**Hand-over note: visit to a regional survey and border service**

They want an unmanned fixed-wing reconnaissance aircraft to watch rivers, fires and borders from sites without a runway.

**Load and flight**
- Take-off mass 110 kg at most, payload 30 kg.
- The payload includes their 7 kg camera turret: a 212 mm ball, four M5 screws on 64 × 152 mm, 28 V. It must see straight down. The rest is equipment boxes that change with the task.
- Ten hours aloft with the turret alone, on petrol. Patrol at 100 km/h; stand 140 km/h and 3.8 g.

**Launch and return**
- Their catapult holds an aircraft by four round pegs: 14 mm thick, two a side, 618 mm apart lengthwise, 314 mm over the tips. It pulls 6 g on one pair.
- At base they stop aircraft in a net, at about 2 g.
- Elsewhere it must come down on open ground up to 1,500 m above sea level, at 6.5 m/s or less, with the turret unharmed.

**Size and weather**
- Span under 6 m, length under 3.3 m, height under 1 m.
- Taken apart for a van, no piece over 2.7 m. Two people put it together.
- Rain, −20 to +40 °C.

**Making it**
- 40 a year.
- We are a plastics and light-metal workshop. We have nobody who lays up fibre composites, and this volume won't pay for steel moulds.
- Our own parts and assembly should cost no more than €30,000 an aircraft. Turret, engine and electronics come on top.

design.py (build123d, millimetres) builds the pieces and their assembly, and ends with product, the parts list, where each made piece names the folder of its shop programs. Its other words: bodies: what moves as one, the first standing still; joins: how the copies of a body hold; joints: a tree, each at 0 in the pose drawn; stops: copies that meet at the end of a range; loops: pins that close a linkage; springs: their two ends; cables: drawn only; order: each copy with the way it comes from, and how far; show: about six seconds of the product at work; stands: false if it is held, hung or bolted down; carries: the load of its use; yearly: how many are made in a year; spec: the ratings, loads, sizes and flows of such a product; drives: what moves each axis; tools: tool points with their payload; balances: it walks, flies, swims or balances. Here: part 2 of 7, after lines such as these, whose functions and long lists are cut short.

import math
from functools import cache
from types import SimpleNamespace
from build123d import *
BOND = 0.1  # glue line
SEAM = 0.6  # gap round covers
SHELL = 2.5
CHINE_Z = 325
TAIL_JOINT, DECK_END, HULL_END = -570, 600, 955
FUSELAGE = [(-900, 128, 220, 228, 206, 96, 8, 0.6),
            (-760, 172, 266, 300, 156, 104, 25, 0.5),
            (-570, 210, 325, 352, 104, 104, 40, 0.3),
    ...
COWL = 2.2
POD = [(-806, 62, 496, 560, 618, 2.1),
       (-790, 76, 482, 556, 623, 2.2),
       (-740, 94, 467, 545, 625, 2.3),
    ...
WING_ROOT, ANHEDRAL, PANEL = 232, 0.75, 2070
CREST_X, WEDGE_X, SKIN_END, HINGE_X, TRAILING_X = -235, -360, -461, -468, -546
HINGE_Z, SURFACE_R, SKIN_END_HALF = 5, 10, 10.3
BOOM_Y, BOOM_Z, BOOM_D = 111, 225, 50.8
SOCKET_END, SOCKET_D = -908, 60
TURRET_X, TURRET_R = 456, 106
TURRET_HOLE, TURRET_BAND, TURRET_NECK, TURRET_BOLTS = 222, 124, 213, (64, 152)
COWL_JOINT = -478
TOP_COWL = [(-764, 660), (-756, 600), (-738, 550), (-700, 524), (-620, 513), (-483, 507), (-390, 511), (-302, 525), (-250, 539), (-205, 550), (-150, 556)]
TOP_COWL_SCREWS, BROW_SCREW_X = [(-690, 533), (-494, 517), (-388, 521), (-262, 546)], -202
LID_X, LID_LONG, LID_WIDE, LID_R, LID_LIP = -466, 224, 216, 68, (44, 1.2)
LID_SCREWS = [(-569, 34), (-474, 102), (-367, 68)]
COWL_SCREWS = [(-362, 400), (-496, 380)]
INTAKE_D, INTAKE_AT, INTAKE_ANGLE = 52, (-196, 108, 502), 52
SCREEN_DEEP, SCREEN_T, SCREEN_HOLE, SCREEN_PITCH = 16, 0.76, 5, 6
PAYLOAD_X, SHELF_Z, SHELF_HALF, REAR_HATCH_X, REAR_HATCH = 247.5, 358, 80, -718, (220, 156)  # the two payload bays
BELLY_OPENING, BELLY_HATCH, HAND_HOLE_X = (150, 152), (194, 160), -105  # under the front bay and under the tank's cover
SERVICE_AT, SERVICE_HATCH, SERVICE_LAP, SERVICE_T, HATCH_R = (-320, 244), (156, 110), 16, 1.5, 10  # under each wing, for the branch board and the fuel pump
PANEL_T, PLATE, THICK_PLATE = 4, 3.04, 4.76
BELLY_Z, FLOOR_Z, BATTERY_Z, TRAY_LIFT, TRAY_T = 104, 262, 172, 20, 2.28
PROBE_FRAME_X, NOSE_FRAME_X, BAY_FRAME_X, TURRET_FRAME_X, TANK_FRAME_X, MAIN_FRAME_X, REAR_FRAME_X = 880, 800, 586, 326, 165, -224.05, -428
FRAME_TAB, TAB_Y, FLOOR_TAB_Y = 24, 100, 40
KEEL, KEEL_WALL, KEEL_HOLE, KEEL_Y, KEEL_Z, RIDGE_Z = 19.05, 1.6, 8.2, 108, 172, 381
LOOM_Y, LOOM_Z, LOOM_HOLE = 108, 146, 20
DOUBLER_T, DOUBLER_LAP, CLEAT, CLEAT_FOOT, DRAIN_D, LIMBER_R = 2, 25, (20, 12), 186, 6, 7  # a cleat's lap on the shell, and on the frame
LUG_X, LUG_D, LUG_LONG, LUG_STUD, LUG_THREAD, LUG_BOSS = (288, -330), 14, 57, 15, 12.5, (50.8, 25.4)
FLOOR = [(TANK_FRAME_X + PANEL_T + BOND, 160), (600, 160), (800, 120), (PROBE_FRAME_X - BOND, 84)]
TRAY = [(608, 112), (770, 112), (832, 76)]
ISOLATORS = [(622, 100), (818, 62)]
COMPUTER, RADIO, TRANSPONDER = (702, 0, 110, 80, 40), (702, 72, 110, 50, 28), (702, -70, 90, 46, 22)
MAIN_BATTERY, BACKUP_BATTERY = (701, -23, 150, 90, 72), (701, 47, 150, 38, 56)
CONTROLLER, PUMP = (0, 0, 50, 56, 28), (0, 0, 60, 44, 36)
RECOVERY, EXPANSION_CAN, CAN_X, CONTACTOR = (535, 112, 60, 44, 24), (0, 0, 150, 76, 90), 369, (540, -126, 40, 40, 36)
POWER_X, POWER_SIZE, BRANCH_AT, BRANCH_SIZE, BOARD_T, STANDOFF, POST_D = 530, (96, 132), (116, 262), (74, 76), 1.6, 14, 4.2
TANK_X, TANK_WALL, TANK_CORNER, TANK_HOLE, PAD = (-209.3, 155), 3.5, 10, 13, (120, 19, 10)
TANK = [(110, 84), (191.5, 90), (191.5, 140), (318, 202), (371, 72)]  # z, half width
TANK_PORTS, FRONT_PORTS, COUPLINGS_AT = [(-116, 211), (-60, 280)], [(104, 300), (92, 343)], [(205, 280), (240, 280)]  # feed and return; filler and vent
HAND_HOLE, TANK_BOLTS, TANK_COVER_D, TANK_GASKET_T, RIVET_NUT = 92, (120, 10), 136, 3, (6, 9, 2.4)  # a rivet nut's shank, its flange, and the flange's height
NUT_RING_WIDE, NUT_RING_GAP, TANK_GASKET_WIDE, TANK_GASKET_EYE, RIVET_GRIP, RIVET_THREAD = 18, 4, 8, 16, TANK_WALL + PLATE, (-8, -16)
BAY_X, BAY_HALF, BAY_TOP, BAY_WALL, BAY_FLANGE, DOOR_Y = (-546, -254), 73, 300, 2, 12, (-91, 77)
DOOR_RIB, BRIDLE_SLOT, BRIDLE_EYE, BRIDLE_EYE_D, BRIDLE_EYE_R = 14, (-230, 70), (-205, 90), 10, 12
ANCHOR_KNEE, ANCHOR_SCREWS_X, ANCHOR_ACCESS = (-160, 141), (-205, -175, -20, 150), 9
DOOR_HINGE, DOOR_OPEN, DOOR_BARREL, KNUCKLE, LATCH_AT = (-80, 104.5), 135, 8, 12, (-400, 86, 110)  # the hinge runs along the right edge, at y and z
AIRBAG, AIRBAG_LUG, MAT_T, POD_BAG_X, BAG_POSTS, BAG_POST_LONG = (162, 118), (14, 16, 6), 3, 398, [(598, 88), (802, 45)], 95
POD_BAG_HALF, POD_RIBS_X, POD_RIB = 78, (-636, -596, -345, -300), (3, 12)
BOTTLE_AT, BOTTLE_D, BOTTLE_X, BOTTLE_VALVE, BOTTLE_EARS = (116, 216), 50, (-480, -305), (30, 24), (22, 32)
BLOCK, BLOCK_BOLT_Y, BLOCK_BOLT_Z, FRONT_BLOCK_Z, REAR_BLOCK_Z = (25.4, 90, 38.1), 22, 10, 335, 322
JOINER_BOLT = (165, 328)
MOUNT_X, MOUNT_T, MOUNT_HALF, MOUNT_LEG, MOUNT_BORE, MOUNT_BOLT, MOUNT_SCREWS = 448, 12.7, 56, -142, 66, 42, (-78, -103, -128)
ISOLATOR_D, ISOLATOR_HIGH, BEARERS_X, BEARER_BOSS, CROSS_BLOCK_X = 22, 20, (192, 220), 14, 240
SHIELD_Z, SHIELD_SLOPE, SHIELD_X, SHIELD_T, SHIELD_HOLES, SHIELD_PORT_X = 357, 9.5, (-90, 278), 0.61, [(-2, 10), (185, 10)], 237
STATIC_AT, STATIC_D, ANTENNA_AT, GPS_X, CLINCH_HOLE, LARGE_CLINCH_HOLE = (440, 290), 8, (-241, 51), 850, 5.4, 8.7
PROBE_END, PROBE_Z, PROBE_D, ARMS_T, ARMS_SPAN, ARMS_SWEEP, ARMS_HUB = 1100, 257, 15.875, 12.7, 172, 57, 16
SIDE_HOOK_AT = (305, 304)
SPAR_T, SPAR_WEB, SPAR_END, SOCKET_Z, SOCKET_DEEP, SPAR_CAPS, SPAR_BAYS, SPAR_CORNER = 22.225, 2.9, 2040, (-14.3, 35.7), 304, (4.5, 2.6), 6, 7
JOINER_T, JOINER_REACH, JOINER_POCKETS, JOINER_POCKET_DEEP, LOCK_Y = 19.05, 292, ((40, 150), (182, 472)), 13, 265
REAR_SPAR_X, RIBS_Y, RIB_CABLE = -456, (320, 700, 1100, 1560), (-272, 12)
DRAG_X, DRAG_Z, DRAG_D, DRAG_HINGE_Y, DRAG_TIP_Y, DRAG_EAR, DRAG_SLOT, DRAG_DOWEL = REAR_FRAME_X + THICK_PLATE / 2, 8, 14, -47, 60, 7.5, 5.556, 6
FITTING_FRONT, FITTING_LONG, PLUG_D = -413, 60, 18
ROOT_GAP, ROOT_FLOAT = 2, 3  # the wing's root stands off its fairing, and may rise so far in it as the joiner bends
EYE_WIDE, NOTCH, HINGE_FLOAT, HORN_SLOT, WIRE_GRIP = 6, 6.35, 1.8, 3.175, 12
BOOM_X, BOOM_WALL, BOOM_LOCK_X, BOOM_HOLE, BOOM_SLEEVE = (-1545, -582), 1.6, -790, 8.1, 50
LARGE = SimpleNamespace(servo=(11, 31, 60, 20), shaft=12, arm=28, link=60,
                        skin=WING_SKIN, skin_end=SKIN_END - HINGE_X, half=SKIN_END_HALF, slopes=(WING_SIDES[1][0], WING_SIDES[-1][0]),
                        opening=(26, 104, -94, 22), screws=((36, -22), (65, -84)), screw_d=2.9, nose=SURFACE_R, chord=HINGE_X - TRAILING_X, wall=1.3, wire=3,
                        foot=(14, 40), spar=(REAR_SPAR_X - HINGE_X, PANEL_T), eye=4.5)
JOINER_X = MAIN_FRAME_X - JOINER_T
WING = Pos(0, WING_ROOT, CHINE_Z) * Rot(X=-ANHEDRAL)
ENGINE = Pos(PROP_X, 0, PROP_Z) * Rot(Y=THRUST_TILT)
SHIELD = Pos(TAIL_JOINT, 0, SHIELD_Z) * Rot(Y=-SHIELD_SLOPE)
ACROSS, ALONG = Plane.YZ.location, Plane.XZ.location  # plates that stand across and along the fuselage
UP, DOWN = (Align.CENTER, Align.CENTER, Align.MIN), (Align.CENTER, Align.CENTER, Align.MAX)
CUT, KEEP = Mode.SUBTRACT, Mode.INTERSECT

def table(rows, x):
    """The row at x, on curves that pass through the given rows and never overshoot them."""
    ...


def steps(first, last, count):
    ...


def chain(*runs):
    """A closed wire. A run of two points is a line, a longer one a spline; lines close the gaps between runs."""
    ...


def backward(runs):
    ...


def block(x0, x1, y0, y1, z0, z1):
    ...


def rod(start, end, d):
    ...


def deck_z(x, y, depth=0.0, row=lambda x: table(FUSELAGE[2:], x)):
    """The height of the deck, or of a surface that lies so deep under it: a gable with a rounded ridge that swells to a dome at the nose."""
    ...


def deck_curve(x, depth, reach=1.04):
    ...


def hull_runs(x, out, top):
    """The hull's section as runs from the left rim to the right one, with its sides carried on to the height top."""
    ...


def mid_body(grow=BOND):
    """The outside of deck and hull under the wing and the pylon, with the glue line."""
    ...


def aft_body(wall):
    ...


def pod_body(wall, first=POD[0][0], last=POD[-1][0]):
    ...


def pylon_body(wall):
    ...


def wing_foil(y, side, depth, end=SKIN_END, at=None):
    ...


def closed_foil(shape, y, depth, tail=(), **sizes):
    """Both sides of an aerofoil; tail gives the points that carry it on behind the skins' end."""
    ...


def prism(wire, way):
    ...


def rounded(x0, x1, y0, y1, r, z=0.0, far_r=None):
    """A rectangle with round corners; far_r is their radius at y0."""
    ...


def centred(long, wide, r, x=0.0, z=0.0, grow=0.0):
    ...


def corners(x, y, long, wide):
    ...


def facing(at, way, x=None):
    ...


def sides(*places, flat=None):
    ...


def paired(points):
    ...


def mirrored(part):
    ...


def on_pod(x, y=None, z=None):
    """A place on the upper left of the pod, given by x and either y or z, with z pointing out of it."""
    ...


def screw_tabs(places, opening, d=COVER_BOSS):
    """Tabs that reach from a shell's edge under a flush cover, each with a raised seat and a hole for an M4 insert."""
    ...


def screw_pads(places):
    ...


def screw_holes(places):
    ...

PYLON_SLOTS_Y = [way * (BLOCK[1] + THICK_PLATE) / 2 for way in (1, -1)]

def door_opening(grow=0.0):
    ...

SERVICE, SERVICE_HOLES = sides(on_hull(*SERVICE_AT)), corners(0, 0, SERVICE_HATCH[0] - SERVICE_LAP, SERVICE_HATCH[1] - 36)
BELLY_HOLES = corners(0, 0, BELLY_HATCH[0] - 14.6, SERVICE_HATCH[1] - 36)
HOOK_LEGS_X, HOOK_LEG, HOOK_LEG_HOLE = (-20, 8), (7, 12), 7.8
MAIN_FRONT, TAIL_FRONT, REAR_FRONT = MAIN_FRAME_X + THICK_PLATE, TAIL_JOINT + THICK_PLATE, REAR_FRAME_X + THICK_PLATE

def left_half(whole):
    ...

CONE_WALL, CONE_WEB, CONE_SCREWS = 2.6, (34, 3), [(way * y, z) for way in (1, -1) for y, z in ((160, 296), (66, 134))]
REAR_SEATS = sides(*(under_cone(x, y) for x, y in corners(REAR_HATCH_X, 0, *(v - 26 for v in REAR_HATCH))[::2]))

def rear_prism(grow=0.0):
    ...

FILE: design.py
@cache
def make_left_tail_cone():
    face, tube, lock = TAIL_JOINT, lambda x: (x, BOOM_Y, BOOM_Z), lambda z: (BOOM_LOCK_X, BOOM_Y, BOOM_Z + z)
    with BuildPart() as cone:
        add(aft_body(0))
        add(prism(rounded(-990, -856, -82, 82, 50, 150), (0, 0, 150)), mode=CUT)
        add(aft_body(CONE_WALL) & block(-846, face - 5, -250, 250, 0, 400), mode=CUT)
        add(rear_prism(SEAM), mode=CUT)
        add(screw_tabs(REAR_SEATS[:2], rear_prism(SEAM)))
        with BuildSketch(Plane(tube(0))) as socket:
            Polygon((face, 0), (SOCKET_END, 0), (SOCKET_END, SOCKET_D / 2 - 2), (SOCKET_END + 4, SOCKET_D / 2), (-790, SOCKET_D / 2), (-700, SOCKET_D / 2 - 2),
                    (face, SOCKET_D / 2 - 2), align=None)
        revolve(socket.sketch, Axis(tube(0), (1, 0, 0)))
        add(rod(lock(-36), lock(39), 17))
        add(prism(rounded(-74, 74, 150, 338, 16), (0, 0, -8)).moved(Pos(X=face + 1) * ACROSS), mode=CUT)
        for y, z in CONE_SCREWS[:2]:  # a boss for each screw, and a web from the tube's socket past it to the skin
            add(facing(tube(face - 1), (0, y - BOOM_Y, z - BOOM_Z), (-1, 0, 0)) * block(0, CONE_WEB[0], -CONE_WEB[1] / 2, CONE_WEB[1] / 2, 20, 160) & aft_body(0.6))
            add(rod((face, y, z), (face - 14, y, z), 16))
            add(rod((face, y, z), (face - 13, y, z), 7), mode=CUT)
        add([rod(tube(BOOM_X[1] + 0.3), tube(-920), BOOM_D + 0.3), rod(tube(-560), tube(-600), PLUG_D + 0.2)], mode=CUT)
        add(Solid.make_cone(BOOM_D / 2 + 0.9, BOOM_D / 2 - 0.1, 2, Plane(tube(SOCKET_END), z_dir=(1, 0, 0))), mode=CUT)
        add([rod(lock(-80), lock(-34), 12.6), rod(lock(-40), lock(0), 7.4), rod(lock(0), lock(37.5), 7)], mode=CUT)
    return left_half(cone.part)


@cache
def make_rear_payload_hatch():
    with BuildPart() as hatch:
        add(aft_body(0) & rear_prism())
        add(aft_body(CONE_WALL), mode=CUT)
        add(screw_pads(REAR_SEATS))
        add(screw_holes(REAR_SEATS), mode=CUT)
    return hatch.part


def make_right_tail_cone():
    return mirrored(make_left_tail_cone())


FAIRING_WALL, FAIRING_END = 3.2, 9


def root_section(y, depth=0.0):
    trailing = [(TRAILING_X, y, HINGE_Z + 0.8), (TRAILING_X, y, HINGE_Z - 0.8)] if not depth else []
    return closed_foil(wing_foil, y, depth, trailing, at=0)


def fairing_edge(land=1.2):
    """Seen from above, where the root fairing's top has come so near to the deck that it must end."""
    top = [(p.X, p.Z) for p in map(Vector, [(TRAILING_X, 0, HINGE_Z + 0.8)] + [p for run in backward(wing_foil(0, 1, 0)) for p in run[:-1]][:-2])]
    top = [(x, table(top, x)[0]) for x in (TRAILING_X - 2, -505, -460, -410, -360, -300, -235, -170, -110, -70, -40)]
    clear = lambda x, y, z: (WING * Pos(x, y, z)).position.Z - deck_z(x, WING_ROOT + y) > land
    return [(x, next(y for y in steps(-170, 0, 850) if clear(x, y, z)), -60) for x, z in top]


@cache
def make_left_root_fairing():
    """It carries nothing: joiner, drag pin, hinge wire and lead all pass it with room to move."""
    face = -ROOT_GAP
    with BuildPart() as fairing:
        add(prism(root_section(face), (0, -170, 0)))
        add(prism(root_section(face - FAIRING_END, FAIRING_WALL), (0, -170, 0)), mode=CUT)
        add(WING.inverse() * mid_body(), mode=CUT)
        edge = fairing_edge()
        add(prism(chain(edge, [(edge[-1][0], -200, -60)], [(edge[0][0], -200, -60)]), (0, 0, 140)), mode=CUT)
        add([rod((x, 0, z), (x, -deep, z), d + 2 * ROOT_FLOAT - 1) for x, z, d, deep in
             ((DRAG_X, DRAG_Z, DRAG_D, 20), (HINGE_X, HINGE_Z, LARGE.wire, WIRE_GRIP + 0.4), (*RIB_CABLE, PLUG_D + 3, 20))], mode=CUT)
        add(block(JOINER_X - 1, JOINER_X + JOINER_T + 1, 1, -130, SOCKET_Z[0] - ROOT_FLOAT, SOCKET_Z[1] + ROOT_FLOAT), mode=CUT)
    return fairing.part


def make_right_root_fairing():
    return mirrored(make_left_root_fairing())


# ======== Cowls

TOP_SEATS = sides(*(on_pod(x, z=z) for x, z in TOP_COWL_SCREWS)) + [on_pod(BROW_SCREW_X, 0)]
LID_SEATS = sides(*(on_pod(x, y) for x, y in LID_SCREWS))
PYLON_FACE, COWL_SEAT = BLOCK[1] / 2 + THICK_PLATE, 62
INTAKES = sides(facing(INTAKE_AT, (math.cos(math.radians(INTAKE_ANGLE)), math.sin(math.radians(INTAKE_ANGLE)), 0), (0, 0, 1)) * Pos(Z=-SCREEN_DEEP))


def top_prism(grow=0.0):
    points = [Vector(x, -200, z) for x, z in TOP_COWL]
    ways = [(points[min(k + 1, len(points) - 1)] - points[max(k - 1, 0)]).normalized() for k in range(len(points))]
    edge = [p + Vector(w.Z, 0, -w.X) * grow for p, w in zip(points, ways)]
    return prism(Wire([Edge.make_spline(edge), *Wire.make_polygon([edge[-1], (edge[-1].X, -200, edge[0].Z), edge[0]], close=False).edges()]), (0, 400, 0))


def lid_prism(grow=0.0):
    return prism(centred(LID_LONG, LID_WIDE, LID_R, LID_X, 560, grow), (0, 0, 100))


@cache
def pod_shell():
    return pod_body(0).cut(pod_body(COWL, POD[0][0] - 1, POD[-1][0] + 1))


@cache
def lower_cowl():
    """The pod's lower part with the pylon's fairing, standing on deck and tail cone."""
    with BuildPart() as cowl:
        add([pod_body(0), pylon_body(0)])
        add(pod_body(COWL, POD[0][0] - 1, POD[-1][0] + 1), mode=CUT)
        add(pylon_body(COWL), mode=CUT)
        add(top_prism(SEAM), mode=CUT)
        add(mid_body(0.4) & block(TAIL_JOINT - 0.6, 0, -250, 250, 0, 500), mode=CUT)
        add(aft_body(-0.3) & block(-1000, TAIL_JOINT - 0.5, -250, 250, 0, 500), mode=CUT)
        stub = WING * prism(closed_foil(wing_foil, 0, -0.4, [(TRAILING_X - 1, 0, HINGE_Z + 1.2), (TRAILING_X - 1, 0, HINGE_Z - 1.2)]), (0, -172, 0))
        add([stub, stub.mirror(Plane.XZ)], mode=CUT)
    return max(cowl.part.solids(), key=lambda s: s.volume)


def cowl_part(front):
    x0, x1 = (COWL_JOINT + SEAM / 2, -100) if front else (-900, COWL_JOINT - SEAM / 2)
    x, z = COWL_SCREWS[not front]
    with BuildPart() as cowl:
        add(lower_cowl())
        add(block(x0, x1, -200, 200, 200, 700), mode=KEEP)
        add(screw_tabs([p for p in TOP_SEATS if x0 < p.position.X < x1], top_prism(SEAM), 28))
        for way in (1, -1):
            add(rod((x, way * PYLON_FACE, z), (x, way * 130, z), 15) & pylon_body(COWL / 2))
            add([rod((x, way * COWL_SEAT, z), (x, way * 140, z), 9), rod((x, way * 40, z), (x, way * 70, z), 4.5)], mode=CUT)
        for seat in INTAKES if front else ():  # a short duct, with a ledge for the screen
            add(seat * rod((0, 0, 46), (0, 0, -COWL), INTAKE_D + 2 * COWL) & pod_body(COWL / 2, last=POD[-1][0] - 1))
            add([seat * rod((0, 0, 46), (0, 0, z), d) for z, d in ((-BOND, INTAKE_D), (-2 * COWL, INTAKE_D - 5))], mode=CUT)
    return cowl.part


@cache
def make_front_cowl():
    return cowl_part(True)


@cache
def make_intake_screen():
    holes = [p.position for p in HexLocations(SCREEN_PITCH / 2, 11, 11).locations if p.position.length < (INTAKE_D - SCREEN_HOLE) / 2 - 1.5]
    return holed(Circle(INTAKE_D / 2 - 0.2), holes, SCREEN_HOLE, SCREEN_T)


@cache
def rear_cowl_half():
    # Spilt petrol leaves by a notch at the lowest point of its foot
    return left_half(cowl_part(False).cut(rod((-735, 0, 304), (-695, 0, 318), 12)))


@cache
def make_left_rear_cowl():
    with BuildPart() as cowl:
        add(rear_cowl_half())
        add(ENGINE * EXHAUST * rod((0, 0, 0), (0, 0, 90), EXHAUST_HOLE), mode=CUT)  # cooling air leaves round the tail pipe
    return cowl.part


def make_right_rear_cowl():
    return mirrored(rear_cowl_half())


def cowl_ribs():
    """The airbag bears on the cowl round its lid. Three of the ribs stand on the airbag's plate."""
    thick, deep = POD_RIB
    under_plate, over_plate = (POD_PLATE * block(POD_PLATE_ROWS[0][0] - 10, POD_PLATE_ROWS[-1][0], -half, half, THICK_PLATE + 0.3, z) for half, z in ((58, -60), (28, 60)))
    room = pod_body(COWL + deep).cut(over_plate)
    return [(block(x - thick / 2, x + thick / 2, -140, 140, 548, 640) & pod_body(COWL / 2)).cut(room, under_plate) for x in POD_RIBS_X]


@cache
def make_top_cowl():
    with BuildPart() as cowl:
        add(pod_shell())
        add(top_prism(), mode=KEEP)
        add(lid_prism(SEAM), mode=CUT)
        add(screw_tabs(LID_SEATS, lid_prism(SEAM)) + screw_pads(TOP_SEATS) + cowl_ribs())
        add(screw_holes(TOP_SEATS), mode=CUT)
    return cowl.part


@cache
def make_cowl_lid():
    with BuildPart() as lid:
        add(pod_body(-LID_LIP[1]).cut(pod_body(COWL, POD[0][0] - 1, POD[-1][0] + 1)))
        add(lid_prism(), mode=KEEP)
        add((Pos(X=LID_LIP[0] + 2) * lid_prism(2)).cut(pod_body(0)), mode=CUT)  # leaves a raised lip along its rear edge
        add(screw_pads(LID_SEATS))
        add(screw_holes(LID_SEATS), mode=CUT)
    return lid.part


# ======== Frames, floors and fittings, whose plates lie in XY from z = 0 up

def frame_outline(x, top, gap):
    """The inside of the fuselage at x, less the glue line, with y across and z up; to the deck, or level at top."""
    outline = Face(chain(*[[(y, z) for _, y, z in run] for run in hull_runs(x, -gap, top or 430)]))
    roof = [(y, z) for _, y, z in deck_curve(x, SHELL + BOND)]
    return outline if top else outline & Face(chain(roof, [(roof[-1][0], 0)], [(roof[0][0], 0)]))


def frame(x, thick, top=None, keel=True, loom=True, windows=(), holes=(), slots=(), gap=BOND, tower=False):
    """x is where the frame is narrowest. windows: (y0, y1, z0, z1, radius); holes: (y, z, diameter); slots: (y, z, width, height)."""
    with BuildPart() as plate:
        with BuildSketch() as outline:
            add(frame_outline(x, top, gap))
            if top:
                with Locations([(way * TAB_Y, top) for way in (1, -1)]):
                    Rectangle(FRAME_TAB, 2 * PLATE)
            if tower:
                add(Face(rounded(-SHELF_HALF, SHELF_HALF, top - 10, SHELF_Z + PLATE + 8, 6)))
            if keel:
                with Locations([(way * KEEL_Y, KEEL_Z) for way in (1, -1)]):
                    Rectangle(KEEL + 0.3, KEEL + 0.3, mode=CUT)
            if loom:
                with Locations([(way * LOOM_Y, LOOM_Z) for way in (1, -1)]):
                    Circle(LOOM_HOLE / 2, mode=CUT)
            for window in windows:
                add(Face(rounded(*window)), mode=CUT)
            for y, z, d in holes:
                with Locations((y, z)):
                    Circle(d / 2, mode=CUT)
            for y, z, wide, high in slots:
                with Locations((y, z)):
                    Rectangle(wide, high, mode=CUT)
        extrude(outline.sketch, thick, dir=(0, 0, 1))
    return plate.part


RIDGE_NOTCH = (0, RIDGE_Z + 30, KEEL + 0.3, 60)
BATTERY_HALF = 70
SHELF_SLOTS = [(way * FLOOR_TAB_Y, SHELF_Z + PLATE / 2, FRAME_TAB + 0.3, PLATE + 0.2) for way in (1, -1)]


def limber(x):
    """A notch on the centre line, through which water runs aft."""
    return 0, table(FUSELAGE[2:], x)[3], 2 * LIMBER_R


@cache
def make_probe_frame():
    """Takes the net's push from the probe into floor and hull."""
    *spot, d = limber(PROBE_X)
    return holed(frame_outline(PROBE_X, PROBE_Z + 17, BOND) - Pos(*spot) * Circle(d / 2), [(0, PROBE_Z)], PROBE_STUD_D + 0.2, THICK_PLATE)


@cache
def make_nose_frame():
    return frame(NOSE_FRAME_X + PANEL_T, PANEL_T, FLOOR_Z, False, False, holes=[limber(NOSE_FRAME_X)], slots=[(0, BATTERY_Z + 100, 2 * BATTERY_HALF + 0.3, 200)])


@cache
def make_bay_frame():
    return frame(BAY_FRAME_X + PANEL_T, PANEL_T, FLOOR_Z, False, False, slots=[(way * FLOOR_TAB_Y, BATTERY_Z + THICK_PLATE / 2 + 0.1, FRAME_TAB + 0.3, THICK_PLATE + 0.2) for way in (1, -1)],
                 holes=[limber(BAY_FRAME_X)], gap=0)  # the hull swells by a glue line here


@cache
def make_turret_frame():
    return frame(TURRET_FRAME_X, PANEL_T, FLOOR_Z, windows=[(-50, 50, 280, 338, 14)], slots=SHELF_SLOTS, tower=True)


@cache
def make_tank_frame():
    return frame(TANK_FRAME_X, PANEL_T, holes=[(y, z, 22) for y, z in FRONT_PORTS], slots=[RIDGE_NOTCH, *SHELF_SLOTS])


def box_screws(x, y, long, wide, high, count=2):
    """Where the screws of a flanged box stand: at all four corners, or at two opposite ones."""
    return corners(x, y, long + 10, wide - 14)[::3 if count == 2 else 1]


PUMP_AT = (-122, 268)
BRANCH_POSTS = corners(*BRANCH_AT, *(v - 10 for v in BRANCH_SIZE))
POWER_POSTS = corners(POWER_X, 0, *(v - 10 for v in POWER_SIZE))
PUMP_SCREWS = [(PUMP_AT[0] + y, PUMP_AT[1] + z) for z, y in box_screws(*PUMP)]
PAYLOAD_POINTS, REAR_PAYLOAD_POINTS = corners(PAYLOAD_X, 0, 84, 100), corners(0, 220, 124, 100)  # four M6 nuts hold each bay's load
POCKET_POINTS = corners(PAYLOAD_X, 0, 84, 236)  # and two each side pocket's. The front bay holds 5.8 l under its shelf and 4 l in the pockets, the rear one 7.5 l
REAR_SOCKET_Z, SOCKET_HOLE = 168, 12.2
JOINER_HOLES = [(way * y, z) for way in (1, -1) for y, z in ((BLOCK_BOLT_Y, FRONT_BLOCK_Z), JOINER_BOLT)]


@cache
def make_main_frame():
    holes = [(y, z, 8.4) for y, z in JOINER_HOLES] + [(y, z, POST_D) for y, z in BRANCH_POSTS] + [(y, z, 4) for y, z in PUMP_SCREWS] + [(*TANK_PORTS[0], 22)]
    return frame(MAIN_FRAME_X, THICK_PLATE, windows=[(-58, 58, 122, 200, 18), (-78, 62, 236, 296, 18), (96, 138, 242, 282, 10)], holes=holes, slots=[RIDGE_NOTCH])


DRAG_HINGE = WING * facing((DRAG_X, DRAG_HINGE_Y, DRAG_Z), (0, 1, 0), (1, 0, 0))
DRAG_EARS = [(way * DRAG_HINGE.position.Y, DRAG_HINGE.position.Z) for way in (1, -1)]
BOTTLE_SCREWS = [(BOTTLE_AT[0] + way * BOTTLE_EARS[0], BOTTLE_AT[1] + BOTTLE_EARS[1]) for way in (1, -1)]
HALVING_Z, HALVING = 351, THICK_PLATE + 0.3  # rear frame and pylon plates are notched into each other


@cache
def make_rear_frame():
    """An arch over the parachute bay that stands on the keel beams. Its ears take the wings' drag and twist."""
    (ear_y, _), side = DRAG_EARS[0], BAY_HALF + BAY_WALL + 3
    with BuildPart() as plate:
        with BuildSketch():
            add(frame_outline(REAR_FRAME_X, None, BOND))
            add([Face(rounded(-250, 250, 50, KEEL_Z + KEEL / 2 + BOND, 1)), Face(rounded(-side, side, 100, BAY_TOP + 2, 5))], mode=CUT)
            for way in (1, -1):
                add([Face(rounded(*sorted((way * (ear_y + DRAG_EAR - 1), way * 250)), CHINE_Z - 2, 400, 2)), Face(rounded(*sorted((way * 94, way * 150)), 258, 306, 14))], mode=CUT)
            with Locations([(y, HALVING_Z + 40) for y in PYLON_SLOTS_Y]):
                Rectangle(HALVING, 80, mode=CUT)
            with Locations(DRAG_EARS):
                Circle(DRAG_EAR)
            for spots, d in ((DRAG_EARS, DRAG_DOWEL + 0.1), (BOTTLE_SCREWS, 4), ([(way * BOTTLE_AT[0], BOTTLE_AT[1]) for way in (1, -1)], BOTTLE_D + 6)):
                with Locations(spots):
                    Circle(d / 2, mode=CUT)
        extrude(amount=THICK_PLATE, dir=(0, 0, 1))
    return plate.part


@cache
def make_tail_frame():
    holes = [(way * BOOM_Y, BOOM_Z, 34) for way in (1, -1)] + [(way * BLOCK_BOLT_Y, REAR_BLOCK_Z, 8.4) for way in (1, -1)] + [(y, z, 6.6) for y, z in CONE_SCREWS]
    holes += [(y, z, LARGE_CLINCH_HOLE) for y, z in REAR_PAYLOAD_POINTS] + [(0, REAR_SOCKET_Z, SOCKET_HOLE)]
    return frame(TAIL_JOINT, THICK_PLATE, loom=False, windows=[(-46, 46, 190, 286, 18)], holes=holes)


def plan(rows):
    return [*rows, *((x, -y) for x, y in rows[::-1])]


TURRET_SCREWS = corners(TURRET_X, 0, *TURRET_BOLTS)
LOOM_DROPS, DROP_HOLE = paired([(380, 126)]), 36
BATTERY_SCREWS = box_screws(*MAIN_BATTERY, 4) + box_screws(*BACKUP_BATTERY, 4)
BOX_SCREWS = box_screws(*COMPUTER) + box_screws(*RADIO) + box_screws(*TRANSPONDER)
FLOOR_UNIT_SCREWS = box_screws(*RECOVERY) + [(CAN_X - y, x) for x, y in box_screws(*EXPANSION_CAN)] + [(CONTACTOR[0], CONTACTOR[1] + way * (CONTACTOR[3] / 2 + 5)) for way in (1, -1)]

FLOOR_NUTS = paired(ISOLATORS) + paired(BAG_POSTS) + FLOOR_UNIT_SCREWS


@cache
def make_equipment_floor():
    with BuildPart() as floor:
        with BuildSketch():
            Polygon(*plan(FLOOR)[::-1], align=None)
            with Locations([(x + PANEL_T / 2, way * TAB_Y) for x in (NOSE_FRAME_X, BAY_FRAME_X, TURRET_FRAME_X) for way in (1, -1)]):
                Rectangle(PANEL_T + 0.3, FRAME_TAB + 0.3, mode=CUT)
            add([Face(rounded(612, 790, -78, 78, 10)), Face(rounded(836, 900, -30, 30, 10)),
                 Face(rounded(100, TURRET_FRAME_X + PANEL_T + 0.3, -SHELF_HALF - 0.3, SHELF_HALF + 0.3, 0.3))], mode=CUT)
            for spots, d in (([(TURRET_X, 0)], 60), (LOOM_DROPS, DROP_HOLE), (TURRET_SCREWS, 5.5),
                             (POCKET_POINTS, LARGE_CLINCH_HOLE), (POWER_POSTS, POST_D), (FLOOR_NUTS, CLINCH_HOLE)):
                with Locations(spots):
                    Circle(d / 2, mode=CUT)
        extrude(amount=PLATE)
    return floor.part


@cache
def make_payload_shelf():
    """The roof of the front bay, tenoned into the tank frame and the turret frame."""
    rear = TANK_FRAME_X + PANEL_T
    with BuildPart() as shelf:
        with BuildSketch():
            Polygon(*plan([(rear + BOND, SHELF_HALF), (TURRET_FRAME_X - BOND, SHELF_HALF)])[::-1], align=None)
            with Locations([(x, way * FLOOR_TAB_Y) for x in (rear, TURRET_FRAME_X) for way in (1, -1)]):
                Rectangle(2 * PANEL_T, FRAME_TAB)
            for spots, d in (([(PAYLOAD_X, 0)], SOCKET_HOLE), (PAYLOAD_POINTS, LARGE_CLINCH_HOLE)):
                with Locations(spots):
                    Circle(d / 2, mode=CUT)
        extrude(amount=PLATE)
    return shelf.part


@cache
def make_battery_floor():
    with BuildPart() as floor:
        with BuildSketch():
            Polygon(*plan([(BAY_FRAME_X + PANEL_T + 0.1, BATTERY_HALF), (NOSE_FRAME_X + PANEL_T, BATTERY_HALF)])[::-1], align=None)
            with Locations([(BAY_FRAME_X + PANEL_T, way * FLOOR_TAB_Y) for way in (1, -1)]):
                Rectangle(2 * PANEL_T, FRAME_TAB)
            add(Face(rounded(640, 762, -46, 46, 14)), mode=CUT)
            with Locations(BATTERY_SCREWS):
                Circle(2, mode=CUT)
        extrude(amount=THICK_PLATE)
    return floor.part


@cache
def make_avionics_tray():
    with BuildPart() as tray:
        with BuildSketch() as outline:
            Polygon(*plan(TRAY)[::-1], align=None)
            fillet(outline.vertices(), 6)
            for spots, d in ((paired(ISOLATORS), 4.5), (BOX_SCREWS, CLINCH_HOLE), (paired(BAG_POSTS[1:]), 15)):
                with Locations(spots):
                    Circle(d / 2, mode=CUT)
        extrude(amount=TRAY_T)
    return tray.part


def square_tube(x0, x1, holes=()):
    with BuildPart() as tube:
        with BuildSketch(Plane.YZ.offset(x0)):
            Rectangle(KEEL, KEEL)
            Rectangle(KEEL - 2 * KEEL_WALL, KEEL - 2 * KEEL_WALL, mode=CUT)
        extrude(amount=x1 - x0)
        for x, outer, inner in holes:  # a lug or a screw's head passes the outer wall, and is clamped to the inner one
            add([rod((x, 0, 0), (x, KEEL, 0), outer), rod((x, 0, 0), (x, -KEEL, 0), inner)], mode=CUT)
    return tube.part


KEEL_ENDS, RIDGE_ENDS = (TAIL_JOINT + 0.2, TURRET_FRAME_X + PANEL_T), (MAIN_FRAME_X, TANK_FRAME_X + PANEL_T)
KEEL_HOLES = [(x, LUG_D, KEEL_HOLE) for x in LUG_X] + [(x, ANCHOR_ACCESS, 5.3) for x in ANCHOR_SCREWS_X]


@cache
def make_keel_beam():
    return square_tube(*KEEL_ENDS, KEEL_HOLES)


@cache
def make_ridge_beam():
    return square_tube(*RIDGE_ENDS)


ANCHOR_SCREWS = [(x, KEEL_Z) for x in ANCHOR_SCREWS_X]
EYE_MOUTHS, EYE_MOUTH_D = [facing((*BRIDLE_EYE, face), (0, 0, way)) for face, way in ((THICK_PLATE, 1), (0, -1))], 12  # countersunk, so that they don't cut the bridle


@cache
def make_bridle_anchor():
    """Screwed and bonded to a keel beam from frame to frame. Its eye stands out of the belly, and the bridle pulls in its plane, astern or down."""
    (x, z), r, top, foot, rear, front = BRIDLE_EYE, BRIDLE_EYE_R, KEEL_Z + KEEL / 2, KEEL_Z - KEEL / 2, MAIN_FRONT + BOND, TANK_FRAME_X - BOND
    with BuildPart() as anchor:
        with BuildSketch() as outline:
            Polygon((rear, top), (rear, foot), (x - r, foot - 3), (x - r, z), (x + r - 2, z - 6), ANCHOR_KNEE, (front, foot), (front, top), align=None)
            fillet([v for v in outline.vertices() if math.dist((v.X, v.Y), ANCHOR_KNEE) < 0.01], 25)
            with Locations(BRIDLE_EYE):
                Circle(r)
            with Locations(ANCHOR_SCREWS):
                Circle(2.5, mode=CUT)
        extrude(amount=THICK_PLATE, dir=(0, 0, 1))
        with Locations(EYE_MOUTHS):
            CounterSinkHole(BRIDLE_EYE_D / 2, EYE_MOUTH_D / 2, THICK_PLATE, 90)
    return anchor.part


LUG_PEG = LUG_D - 0.15
LUG_OUTLINE = [(4, -LUG_STUD + 1), (4, 0), (LUG_PEG / 2, 0), (LUG_PEG / 2, LUG_LONG - 1), (LUG_PEG / 2 - 1, LUG_LONG)]
LUG_BAR_Z, LUG_BAR_D = 49, 4


def turned(outline, bore=0.0):
    """A round piece about Z, from (radius, z) along its outside."""
    with BuildPart() as part:
        with BuildSketch(Plane.XZ) as section:
            Polygon((bore / 2, outline[0][1]), *outline, (bore / 2, outline[-1][1]), align=None)
        revolve(section.sketch, Axis.Z)
    return part.part


@cache
def make_launch_lug():
    with BuildPart() as lug:
        add(turned([(3, -LUG_STUD)] + LUG_OUTLINE))
        add(rod((-LUG_D, 0, LUG_BAR_Z), (LUG_D, 0, LUG_BAR_Z), LUG_BAR_D), mode=CUT)  # takes the bar that holds it while the nut is tightened
    return lug.part


BOSS_Y = KEEL_Y + KEEL / 2 + BOND
BOSS_LONG = [hull_runs(LUG_X[0], -BOND, KEEL_Z + way * LUG_BOSS[1] / 2)[0][0][1] - BOSS_Y for way in (-1, 1)]


@cache
def make_lug_boss():
    """Bonded between keel beam and hull, it carries the lug out to the skin."""
    long, high = LUG_BOSS
    with BuildPart() as boss:
        with BuildSketch(Plane.YZ):
            Polygon((0, -high / 2), (BOSS_LONG[0], -high / 2), (BOSS_LONG[1], high / 2), (0, high / 2), align=None)
        extrude(amount=long / 2, both=True)
        add(rod((0, 0, 0), (0, LUG_LONG, 0), LUG_D), mode=CUT)
    return boss.part


@cache
def tank_body(wall=0.0):
    with BuildPart() as body:
        with BuildSketch(Plane.YZ.offset(TANK_X[0] + wall)) as section:
            Polygon(*[(y, z) for z, y in TANK], *[(-y, z) for z, y in TANK[::-1]], align=None)
            fillet(section.vertices(), TANK_CORNER + 2)
            if wall:
                offset(amount=-wall)
        extrude(amount=TANK_X[1] - TANK_X[0] - 2 * wall, dir=(1, 0, 0))
        fillet([edge for face in body.faces().filter_by(Axis.X) for edge in face.edges()], TANK_CORNER - wall)
    return body.part


TANK_FITTINGS = [facing((x, y, z), (way, 0, 0), (0, 0, 1)) for x, way, ports in zip(TANK_X, (-1, 1), (TANK_PORTS, FRONT_PORTS)) for y, z in ports]
HAND_HOLE_AT = facing((HAND_HOLE_X, 0, TANK[0][0]), (0, 0, -1), (1, 0, 0))
TANK_SCREWS = [(TANK_BOLTS[0] / 2 * math.cos(a), TANK_BOLTS[0] / 2 * math.sin(a)) for a in steps(0, math.tau, TANK_BOLTS[1])[:-1]]
RIVET_NUTS = [HAND_HOLE_AT * Pos(*spot) for spot in TANK_SCREWS]
NUT_RINGS = [HAND_HOLE_AT * Rot(Z=turn) * Pos(Z=-RIVET_GRIP) for turn in (0, 180)]


@cache
def make_fuel_tank():
    with BuildPart() as tank:
        add(tank_body())
        add(tank_body(TANK_WALL), mode=CUT)
        with Locations(TANK_FITTINGS):
            Hole(TANK_HOLE / 2, 6)
        with Locations(HAND_HOLE_AT):
            Hole(HAND_HOLE / 2, 6)
        with Locations(RIVET_NUTS):
            Hole(RIVET_NUT[0] / 2, 6)
    return tank.part


@cache
def make_tank_gasket():
    """A narrow band with an eye round each rivet nut. The cover squeezes it by a fifth, down to the nuts' flanges."""
    with BuildPart() as seal:
        with BuildSketch():
            Circle((TANK_BOLTS[0] + TANK_GASKET_WIDE) / 2)
            Circle((TANK_BOLTS[0] - TANK_GASKET_WIDE) / 2, mode=CUT)
            with Locations(TANK_SCREWS):
                Circle(TANK_GASKET_EYE / 2)
                Circle(RIVET_NUT[1] / 2 + 0.2, mode=CUT)
        extrude(amount=TANK_GASKET_T)
    return seal.part


@cache
def make_tank_nut_ring():
    """One of two halves, which pass the hand hole. They hold the soft wall flat on the gasket; water runs between their ends to the drain."""
    with BuildPart() as half:
        with BuildSketch():
            Circle((TANK_BOLTS[0] + NUT_RING_WIDE) / 2)
            Circle((TANK_BOLTS[0] - NUT_RING_WIDE) / 2, mode=CUT)
            with Locations(TANK_SCREWS):
                Circle(RIVET_NUT[0] / 2 + 0.1, mode=CUT)
            with Locations((NUT_RING_GAP / 2, 0)):
                Rectangle(TANK_COVER_D, 2 * TANK_COVER_D, align=(Align.MIN, Align.CENTER), mode=KEEP)
        extrude(amount=PLATE)
    return half.part


@cache
def make_tank_cover():
    """Through the hole that it shuts, a hand reaches the pick-up and the inner end of every fitting."""
    return holed(Circle(TANK_COVER_D / 2) - Circle(SOCKET_HOLE / 2), TANK_SCREWS, 4.5, PLATE)


@cache
def make_tank_pad():
    with BuildPart() as pad:
        Box(*PAD, align=UP)
    return pad.part


PADS_AT = ([Pos(x, way * KEEL_Y, KEEL_Z + KEEL / 2) for x in (-120, 70) for way in (1, -1)] + [Pos(x, 0, RIDGE_Z - PAD[2]) for x in (-120, 70)]
           + [facing((MAIN_FRAME_X + THICK_PLATE, 0, 308), (1, 0, 0), (0, 1, 0)), facing((TANK_FRAME_X, 0, 308), (-1, 0, 0), (0, 1, 0))]
           + [facing((MAIN_FRAME_X + THICK_PLATE, y, z), (1, 0, 0), (0, 1, 0)) for y, z in ((90, 327.6), (-90, 327.6), (0, 215))])

# ---- Parachute bay, its door and latch
# The door hinges on its right edge and swings clear, edge-on to the wind. The latch servo is changed from inside the empty bay
LATCH = Plane(LATCH_AT, x_dir=(-1, 0, 0), z_dir=(0, -1, 0)).location  # the servo stands on its shaft, its arm pointing into the bay
LATCH_CAP, LATCH_CAP_T = LATCH * Pos(0, -36, LARGE.servo[3] / 2), 1.52
LATCH_SCREWS = [(-LARGE.servo[0] - 6, 0), (LARGE.servo[1] + 6, 0)]
ARM_TIP_Y, CATCH = LATCH_AT[1] - LARGE.arm - 3.75, 7
BRIDLE_Y = (BRIDLE_SLOT[1], -BRIDLE_SLOT[1])
KNUCKLES_X = steps(BAY_X[0] + KNUCKLE / 2, BAY_X[1] - KNUCKLE / 2, 2)


def along_hinge(first, last, d):
    return rod((first, *DOOR_HINGE), (last, *DOOR_HINGE), d)


def latch_cap_outline(grow=0.0):
    return rounded(LATCH_SCREWS[0][0] - 5 - grow, LATCH_SCREWS[1][0] + 5 + grow, -9 - grow, 9 + grow, 3)


@cache
def make_parachute_bay():
    (x0, x1), (hy, hz), base, side, r = BAY_X, DOOR_HINGE, BELLY_Z + BOND, BAY_HALF + BAY_WALL, DOOR_BARREL / 2
    rear, front, long, thick = LARGE.servo
    with BuildPart() as bay:
        add(block(x0, x1, -side, side, base, BAY_TOP))
        add(block(x0 - BAY_FLANGE, x1 + BAY_FLANGE, -80, 81, base, base + 3.3))
        add([block(x1, x1 + 14, y, math.copysign(90, y), 0, 200) for y in (ANTENNA_AT[1] - 14, BRIDLE_Y[1] + 7)], mode=CUT)  # clears the antenna's nut and the bridle's slots
        add(LATCH * block(-rear - 14, front + 14, -4, -10 - long, -thick / 2 - 2.2, thick / 2 + 2))
        add(block(x0, x1, DOOR_Y[0], -side, hz - 2, hz + 7) & prism(door_opening(-BOND), (0, 0, 200)))
        add(block(x0 + BAY_WALL, x1 - BAY_WALL, -BAY_HALF, BAY_HALF, base - 1, BAY_TOP - BAY_WALL), mode=CUT)
        add(block(x0 - 1, x1 + 1, hy - r - 0.5, -side, 90, hz + r + 0.5), mode=CUT)
        add(Pos(0, hy, hz) * Rot(X=-DOOR_OPEN) * block(x0 - 1, x1 + 1, 0, 30, BELLY_Z - SHELL - hz, 5), mode=CUT)  # the open door lies on this face
        add(block(x0 - 1, x1 + 1, ARM_TIP_Y - CATCH - 1, DOOR_Y[1], 90, base + 1.7), mode=CUT)  # lets the door be hooked over the latch before it is pinned
        add([block(x1 - 3, x1 + 14, y - 5, y + 5, base - 1, base + 9) for y in BRIDLE_Y], mode=CUT)
        for x in KNUCKLES_X:
            add([along_hinge(x - KNUCKLE / 2, x + KNUCKLE / 2, DOOR_BARREL), block(x - KNUCKLE / 2, x + KNUCKLE / 2, hy - r - 1, -side + 0.5, hz + 1, hz + r + 1)])
        add(along_hinge(x0 - 30, x1 + 1, DOOR_PIN_D + 0.2), mode=CUT)
        add([LATCH * room for room in (block(-rear - 0.15, front + 0.15, -6, -6.3 - long, -thick / 2, thick), block(-7.5, 7.5, 2.5, -7, -7.5, thick),
                                       block(-7.5, LARGE.arm + 5, 2.5, -2.5, -7.5, thick), block(11, 23, -long, -long - 20, -5, thick))], mode=CUT)
        add(LATCH_CAP * prism(latch_cap_outline(0.3), (0, 0, 5)), mode=CUT)
        add([LATCH_CAP * rod((x, y, a), (x, y, b), d) for x, y in LATCH_SCREWS for a, b, d in ((0, -9.5, 2.3), (BAY_HALF, 3 * BAY_HALF, 10))], mode=CUT)
    return bay.part


@cache
def make_latch_cap():
    return holed(Face(latch_cap_outline()), LATCH_SCREWS, 3.4, LATCH_CAP_T)


@cache
def make_parachute_door():
    (x0, x1), hy, low, top, rail = BAY_X, DOOR_HINGE[0], BELLY_Z - SHELL, BELLY_Z + DOOR_RIB, ARM_TIP_Y - 1.25
    with BuildPart() as door:
        add(prism(rounded(x0, x1, hy - 10, DOOR_Y[1] - 1, 6, low), (0, 0, SHELL)) & block(x0, x1, hy, 100, 0, 200))
        add(along_hinge(x0, x1, DOOR_BARREL))
        add([block(x - KNUCKLE / 2 - 0.4, x + KNUCKLE / 2 + 0.4, hy - 10, hy + DOOR_BARREL / 2 + 0.6, 90, top) for x in KNUCKLES_X], mode=CUT)
        add(block(x0 + 8, x1 - 8, rail - 6, rail, BELLY_Z, top))
        add([prism(Wire.make_polygon([(x - 1.25, y, z) for y, z in ((rail - 1, BELLY_Z), (rail - 1, top), (-45, top), (1 - BAY_HALF, BELLY_Z))]), (2.5, 0, 0))
             for x in steps(x0 + 12, x1 - 46, 4)])
        add(block(LATCH_AT[0] - 8, LATCH_AT[0] + 8, rail, ARM_TIP_Y + CATCH, LATCH_AT[2] + PLATE / 2, top))
        add(along_hinge(x0, x1, DOOR_PIN_D + 0.25), mode=CUT)
    return door.part


def wire(d, long):
    with BuildPart() as pin:
        Cylinder(d / 2, long, align=UP)
    return pin.part


DOOR_PIN_D, DOOR_PIN_LONG = 3, BAY_X[1] - BAY_X[0]


@cache
def make_door_pin():
    return wire(DOOR_PIN_D, DOOR_PIN_LONG)


BAR_HOLES = [(0, y) for _, y in SERVICE_HOLES[:2]]


def holed(outline, holes, d, thick):
    with BuildPart() as plate:
        with BuildSketch():
            add(outline)
            with Locations(holes):
                Circle(d / 2, mode=CUT)
        extrude(amount=thick, dir=(0, 0, 1))
    return plate.part


@cache
def make_belly_hatch():
    return holed(Face(centred(*BELLY_HATCH, HATCH_R)), BELLY_HOLES, 4.5, SHELL)


@cache
def make_service_hatch():
    return holed(Face(centred(*SERVICE_HATCH, HATCH_R)), SERVICE_HOLES, 4.5, SERVICE_T)


@cache
def make_nut_bar():
    return holed(Face(centred(SERVICE_LAP - 2, SERVICE_HATCH[1] - 20, 3)), BAR_HOLES, 4, THICK_PLATE)


# ---- Nose probe and net hooks
PROBE_X = PROBE_FRAME_X + THICK_PLATE
PROBE, PROBE_LONG = facing((PROBE_X, 0, PROBE_Z), (1, 0, 0), (0, 1, 0)), PROBE_END - PROBE_X
PROBE_BORE, PROBE_THREAD, PROBE_STUD_D, PROBE_STUD, PROBE_STUD_THREAD, PROBE_KEY = 6.35, 14, 12, 14, 11.5, (5.9, 2, 10)
PROBE_OUTLINE = [(PROBE_STUD_D / 2 - 0.6, -PROBE_STUD), (PROBE_STUD_D / 2, 0.6 - PROBE_STUD), (PROBE_STUD_D / 2, 0), (PROBE_D / 2, 0), (PROBE_D / 2, PROBE_LONG)]
TIP_OUTLINE = [(3.2, -ARMS_HUB - 11), (4, -ARMS_HUB - 10.2), (4, 0), (6, 0), (6, 7), (2, 18)]
TIP_BORE, TIP_WIDE_BORE, TIP_WIDE_DEEP, TIP_THREAD, ARMS_BORE = 2.5, 3, 26, 14, 8.1


@cache
def make_probe_tube():
    """Its stud is bolted through the probe frame. Both ends are tapped M8: for the pitot tip, and for the hose's elbow."""
    off, d, long = PROBE_KEY
    with BuildPart() as tube:
        add(turned(PROBE_OUTLINE, PROBE_BORE))
        with Locations(Pos(Z=PROBE_LONG), facing((0, 0, -PROBE_STUD), (0, 0, -1))):
            Hole(4, PROBE_THREAD)
            Hole(3.4, PROBE_THREAD + 4)
        with Locations((off, 0, PROBE_LONG)):
            Hole(d / 2 + 0.025, long / 2)
    return tube.part


@cache
def make_pitot_tip():
    with BuildPart() as tip:
        add(turned(TIP_OUTLINE, TIP_BORE))
        with Locations((0, 0, TIP_OUTLINE[0][1])):
            Cylinder(TIP_WIDE_BORE / 2, TIP_WIDE_DEEP, align=UP, mode=CUT)
    return tip.part


@cache
def make_probe_arms():
    end, half, (off, d, long) = ARMS_HUB / 2 - ARMS_SWEEP, ARMS_SPAN / 2, PROBE_KEY
    with BuildPart() as arms:
        with BuildSketch():
            Polygon(*plan([(ARMS_HUB, 7), (end + 5, half), (end - 5, half), (end - 3, half - 8), (0, 12), (0, 8)]), align=None)
            with Locations([(end - 3, way * half) for way in (1, -1)]):
                SlotOverall(24, 11)
        extrude(amount=ARMS_T, dir=(0, 0, 1))
        add(rod((-1, 0, ARMS_T / 2), (ARMS_HUB + 1, 0, ARMS_T / 2), ARMS_BORE), mode=CUT)
        add(rod((0, off, ARMS_T / 2), (long / 2 + 0.5, off, ARMS_T / 2), d + 0.1), mode=CUT)  # a dowel keeps the arms level
    return arms.part


HOOK_REAR, HOOK_THROAT = HOOK_LEGS_X[0] - HOOK_LEG[0] / 2, (14, 11)
HOOK = [*((x + way * HOOK_LEG[0] / 2, z) for x in HOOK_LEGS_X for way, z in ((-1, 0), (-1, -HOOK_LEG[1]), (1, -HOOK_LEG[1]), (1, 0))),
        (HOOK_THROAT[0], 0), HOOK_THROAT, (58, 29), (55, 21), (61, 21), (69, 36), (60, 37), (4, 22), (HOOK_REAR, 9)][1:]
HOOK_PIN_D, HOOK_PIN_LONG, HOOK_PLATE_HALF, HOOK_PLATE_END = 3, 16, 14, 45
HOOK_PINS = [(x, -SHELL - 2 * BOND - PLATE - HOOK_PIN_D / 2) for x in HOOK_LEGS_X] + [(-4, 8)]  # two behind the hull's backing plate; one through a wing tip's foot


@cache
def make_net_hook():
    with BuildPart() as hook:
        with BuildSketch() as outline:
            Polygon(*HOOK, align=None)
            fillet([v for v in outline.vertices() if v.Y != 0], 1.2)
            with Locations(HOOK_PINS):
                Circle(HOOK_PIN_D / 2 + 0.05, mode=CUT)
        extrude(amount=PLATE)
    return hook.part


@cache
def make_hook_plate():
    """Bonded inside the hull behind a side hook, and butted against the tank frame."""
    with BuildPart() as plate:
        with BuildSketch():
            add(Face(rounded(TANK_FRAME_X + PANEL_T + BOND - SIDE_HOOK_AT[0], HOOK_PLATE_END, -HOOK_PLATE_HALF, HOOK_PLATE_HALF, 3)))
            with Locations([(x, 0) for x in HOOK_LEGS_X]):
                Rectangle(HOOK_LEG[0] + 0.3, PLATE + 0.3, mode=CUT)
        extrude(amount=PLATE)
    return plate.part


def spindle(rows):
    """A smooth body of revolution about X through (x, radius)."""
    return Solid.revolve(Face(chain([(x, r, 0) for x, r in rows])), 360, Axis.X)


def hook_foot():
    return Rot(X=180) * spindle([(-54, 0), (-45, 6), (-24, 13), (-4, 16), (14, 12), (23, 0)])


def hook_slot():
    across = (-PLATE / 2 - 0.15, PLATE / 2 + 0.15)
    legs = [block(x - HOOK_LEG[0] / 2 - 0.15, x + HOOK_LEG[0] / 2 + 0.15, *across, -HOOK_LEG[1] - 0.3, 1) for x in HOOK_LEGS_X]
    return block(HOOK_REAR - 0.15, HOOK_THROAT[0] + 0.15, *across, -BOND, 30).fuse(block(0, 40, *across, HOOK_THROAT[1] - 0.4, 30), *legs)


HOOK_IN_FOOT = Pos(Y=PLATE / 2) * ALONG


@cache
def make_hook_foot():
    with BuildPart() as foot:
        add(Rot(X=90) * hook_foot())
        add(block(-60, 50, -20, 20, 0, 20), mode=KEEP)
        add(hook_slot(), mode=CUT)
    return foot.part


# ======== Pylon frame and engine mount

def engine_xz(x, z):
    at = (ENGINE * Pos(x, 0, z)).position
    return at.X, at.Z


BLOCKS = [(JOINER_X - BLOCK[0] / 2, FRONT_BLOCK_Z), (TAIL_JOINT + THICK_PLATE + BLOCK[0] / 2, REAR_BLOCK_Z)]
CROSS_BLOCK_Z = MOUNT_HALF - BLOCK[0] / 2  # the third block ties the plates over the shaft's housing, and snubs the engine
PYLON_BOLTS = ([(x, z + way * BLOCK_BOLT_Z) for x, z in BLOCKS for way in (1, -1)] + [engine_xz(MOUNT_X + MOUNT_T / 2, z) for z in MOUNT_SCREWS]
               + [engine_xz(CROSS_BLOCK_X + way * BLOCK_BOLT_Z, CROSS_BLOCK_Z) for way in (1, -1)])
BEARER_SCREWS = [engine_xz(x, 0) for x in BEARERS_X]
SHIELD_SCREWS = [(p.X, p.Z) for p in ((SHIELD * Pos(x, 0, z)).position for x, z in SHIELD_HOLES)]
BLOCK_BORE, BLOCK_END_THREAD, PYLON_WAIST = 22, 14, 411


@cache
def make_pylon_block():
    """Lies with its length along X and its broad face up."""
    with BuildPart() as bar:
        Box(BLOCK[1], BLOCK[2], BLOCK[0])
        with Locations([(way * BLOCK_BOLT_Y, 0) for way in (1, -1)]):
            Hole(4)
        Hole(BLOCK_BORE / 2)
        with Locations([facing((way * BLOCK[1] / 2, side * BLOCK_BOLT_Z, 0), (way, 0, 0)) for way in (1, -1) for side in (1, -1)]):
            Hole(3, BLOCK_END_THREAD)
            Hole(2.5, BLOCK_END_THREAD + 3)
    return bar.part


@cache
def make_pylon_plate():
    """The mount stands between the plates' front posts; their rear arms reach up beside the engine and bear it behind its centre of mass, 8 clear of the crankcase."""
    rear, front, top, end = BLOCKS[1][0] - 12, BLOCKS[0][0] + 12, MOUNT_SCREWS[0] + 12, BEARERS_X[0] - BEARER_BOSS
    arm = [(320, -130), (280, -104), (CRANKCASE_X - 8, -60), (CROSS_BLOCK_X + 20, MOUNT_HALF - 0.5), (CROSS_BLOCK_X - 20, MOUNT_HALF - 0.5), (212, 20), (end, BEARER_BOSS),
           (end, -BEARER_BOSS), (206, -46), (232, -140)]
    with BuildPart() as plate:
        with BuildSketch() as outline:
            Polygon((rear, 301), (-400, 301), (front, 314), (front, 358), (-300, 372), engine_xz(MOUNT_X + 22, top), engine_xz(MOUNT_X - 8, top), (-432, PYLON_WAIST),
                    *(engine_xz(*corner) for corner in arm), (rear - 22, 358), (rear, 352), align=None)
            fillet(outline.vertices(), 5)
            add([Face(rounded(-512, -446, 316, 350, 14)), Face(rounded(-404, -310, 322, 366, 16))], mode=CUT)
            with Locations((DRAG_X, HALVING_Z + BOND - 40)):
                Rectangle(HALVING, 80, mode=CUT)
            for spots, d in ((PYLON_BOLTS + BEARER_SCREWS, 6.6), (SHIELD_SCREWS, 4.5), (COWL_SCREWS, 4)):
                with Locations(spots):
                    Circle(d / 2, mode=CUT)
        extrude(amount=THICK_PLATE)
    return plate.part


MOUNT = ENGINE * Pos(X=MOUNT_X) * ACROSS
MOUNT_HOLES = corners(0, 0, 2 * MOUNT_BOLT, 2 * MOUNT_BOLT)
MOUNT_EDGE_HOLES = [facing((way * BLOCK[1] / 2, z, MOUNT_T / 2), (way, 0, 0)) for way in (1, -1) for z in MOUNT_SCREWS]
MOUNT_TOP_HOLES = [facing((way * MOUNT_HALF / 2, MOUNT_HALF, MOUNT_T / 2), (0, 1, 0)) for way in (1, -1)]
CONTROLLER_Z = -103
CONTROLLER_SCREWS = [(-y, CONTROLLER_Z + z) for z, y in box_screws(*CONTROLLER)]


@cache
def make_engine_mount():
    leg = BLOCK[1] / 2
    with BuildPart() as mount:
        with BuildSketch() as outline:
            Polygon(*[(y, z) for z, y in plan([(MOUNT_LEG, leg), (-MOUNT_HALF - 4, leg), (-MOUNT_HALF + 6, MOUNT_HALF), (MOUNT_HALF, MOUNT_HALF)])], align=None)
            fillet(outline.vertices(), 6)
            Circle(MOUNT_BORE / 2, mode=CUT)
            for spots, d in ((MOUNT_HOLES, 6.6), (CONTROLLER_SCREWS, 4)):
                with Locations(spots):
                    Circle(d / 2, mode=CUT)
        extrude(amount=MOUNT_T)
        with Locations(MOUNT_EDGE_HOLES):
            Hole(3, BLOCK_END_THREAD)
            Hole(2.5, BLOCK_END_THREAD + 3)
        with Locations(MOUNT_TOP_HOLES):
            Hole(2.5, BLOCK_END_THREAD)
            Hole(2.1, BLOCK_END_THREAD + 3)
    return mount.part


SHIELD_BEND, SHIELD_FLANGE = 1, [(SHIELD_X[0], 6), (-20, 18), (120, 18), (134, 6), (158, 6), (172, 18), (225, 18), (SHIELD_X[1], 6)]  # low under the engine's mount
SHIELD_PASSES = [(p.X, p.Z) for p in ((SHIELD.inverse() * Pos(x, 0, z)).position for x, z in COWL_SCREWS)]  # for the tips of the cowls' screws


@cache
def make_firewall():
    """A pan between the pylon plates, over the deck. Every line to the engine passes its one grommet, which is potted with fire sealant."""
    with BuildPart() as shield:
        with BuildSketch(Plane.YZ.offset(SHIELD_X[0])):
            for grow, mode in ((SHIELD_T, Mode.ADD), (0, CUT)):
                with Locations((0, 50 + SHIELD_T)):
                    RectangleRounded(BLOCK[1] + 2 * (grow - SHIELD_T), 2 * (50 + grow), SHIELD_BEND + grow, mode=mode)
        extrude(amount=SHIELD_X[1] - SHIELD_X[0])
        with BuildSketch(Plane.XZ):
            Polygon((SHIELD_X[0], -1), (SHIELD_X[1], -1), *SHIELD_FLANGE[::-1], align=None)
            for spots, d in ((SHIELD_HOLES, 4.5), (SHIELD_PASSES, 6)):
                with Locations(spots):
                    Circle(d / 2, mode=CUT)
        extrude(amount=60, both=True, mode=KEEP)
        with Locations((SHIELD_PORT_X, 0)):
            Hole(DROP_HOLE / 2, 2)
    return shield.part
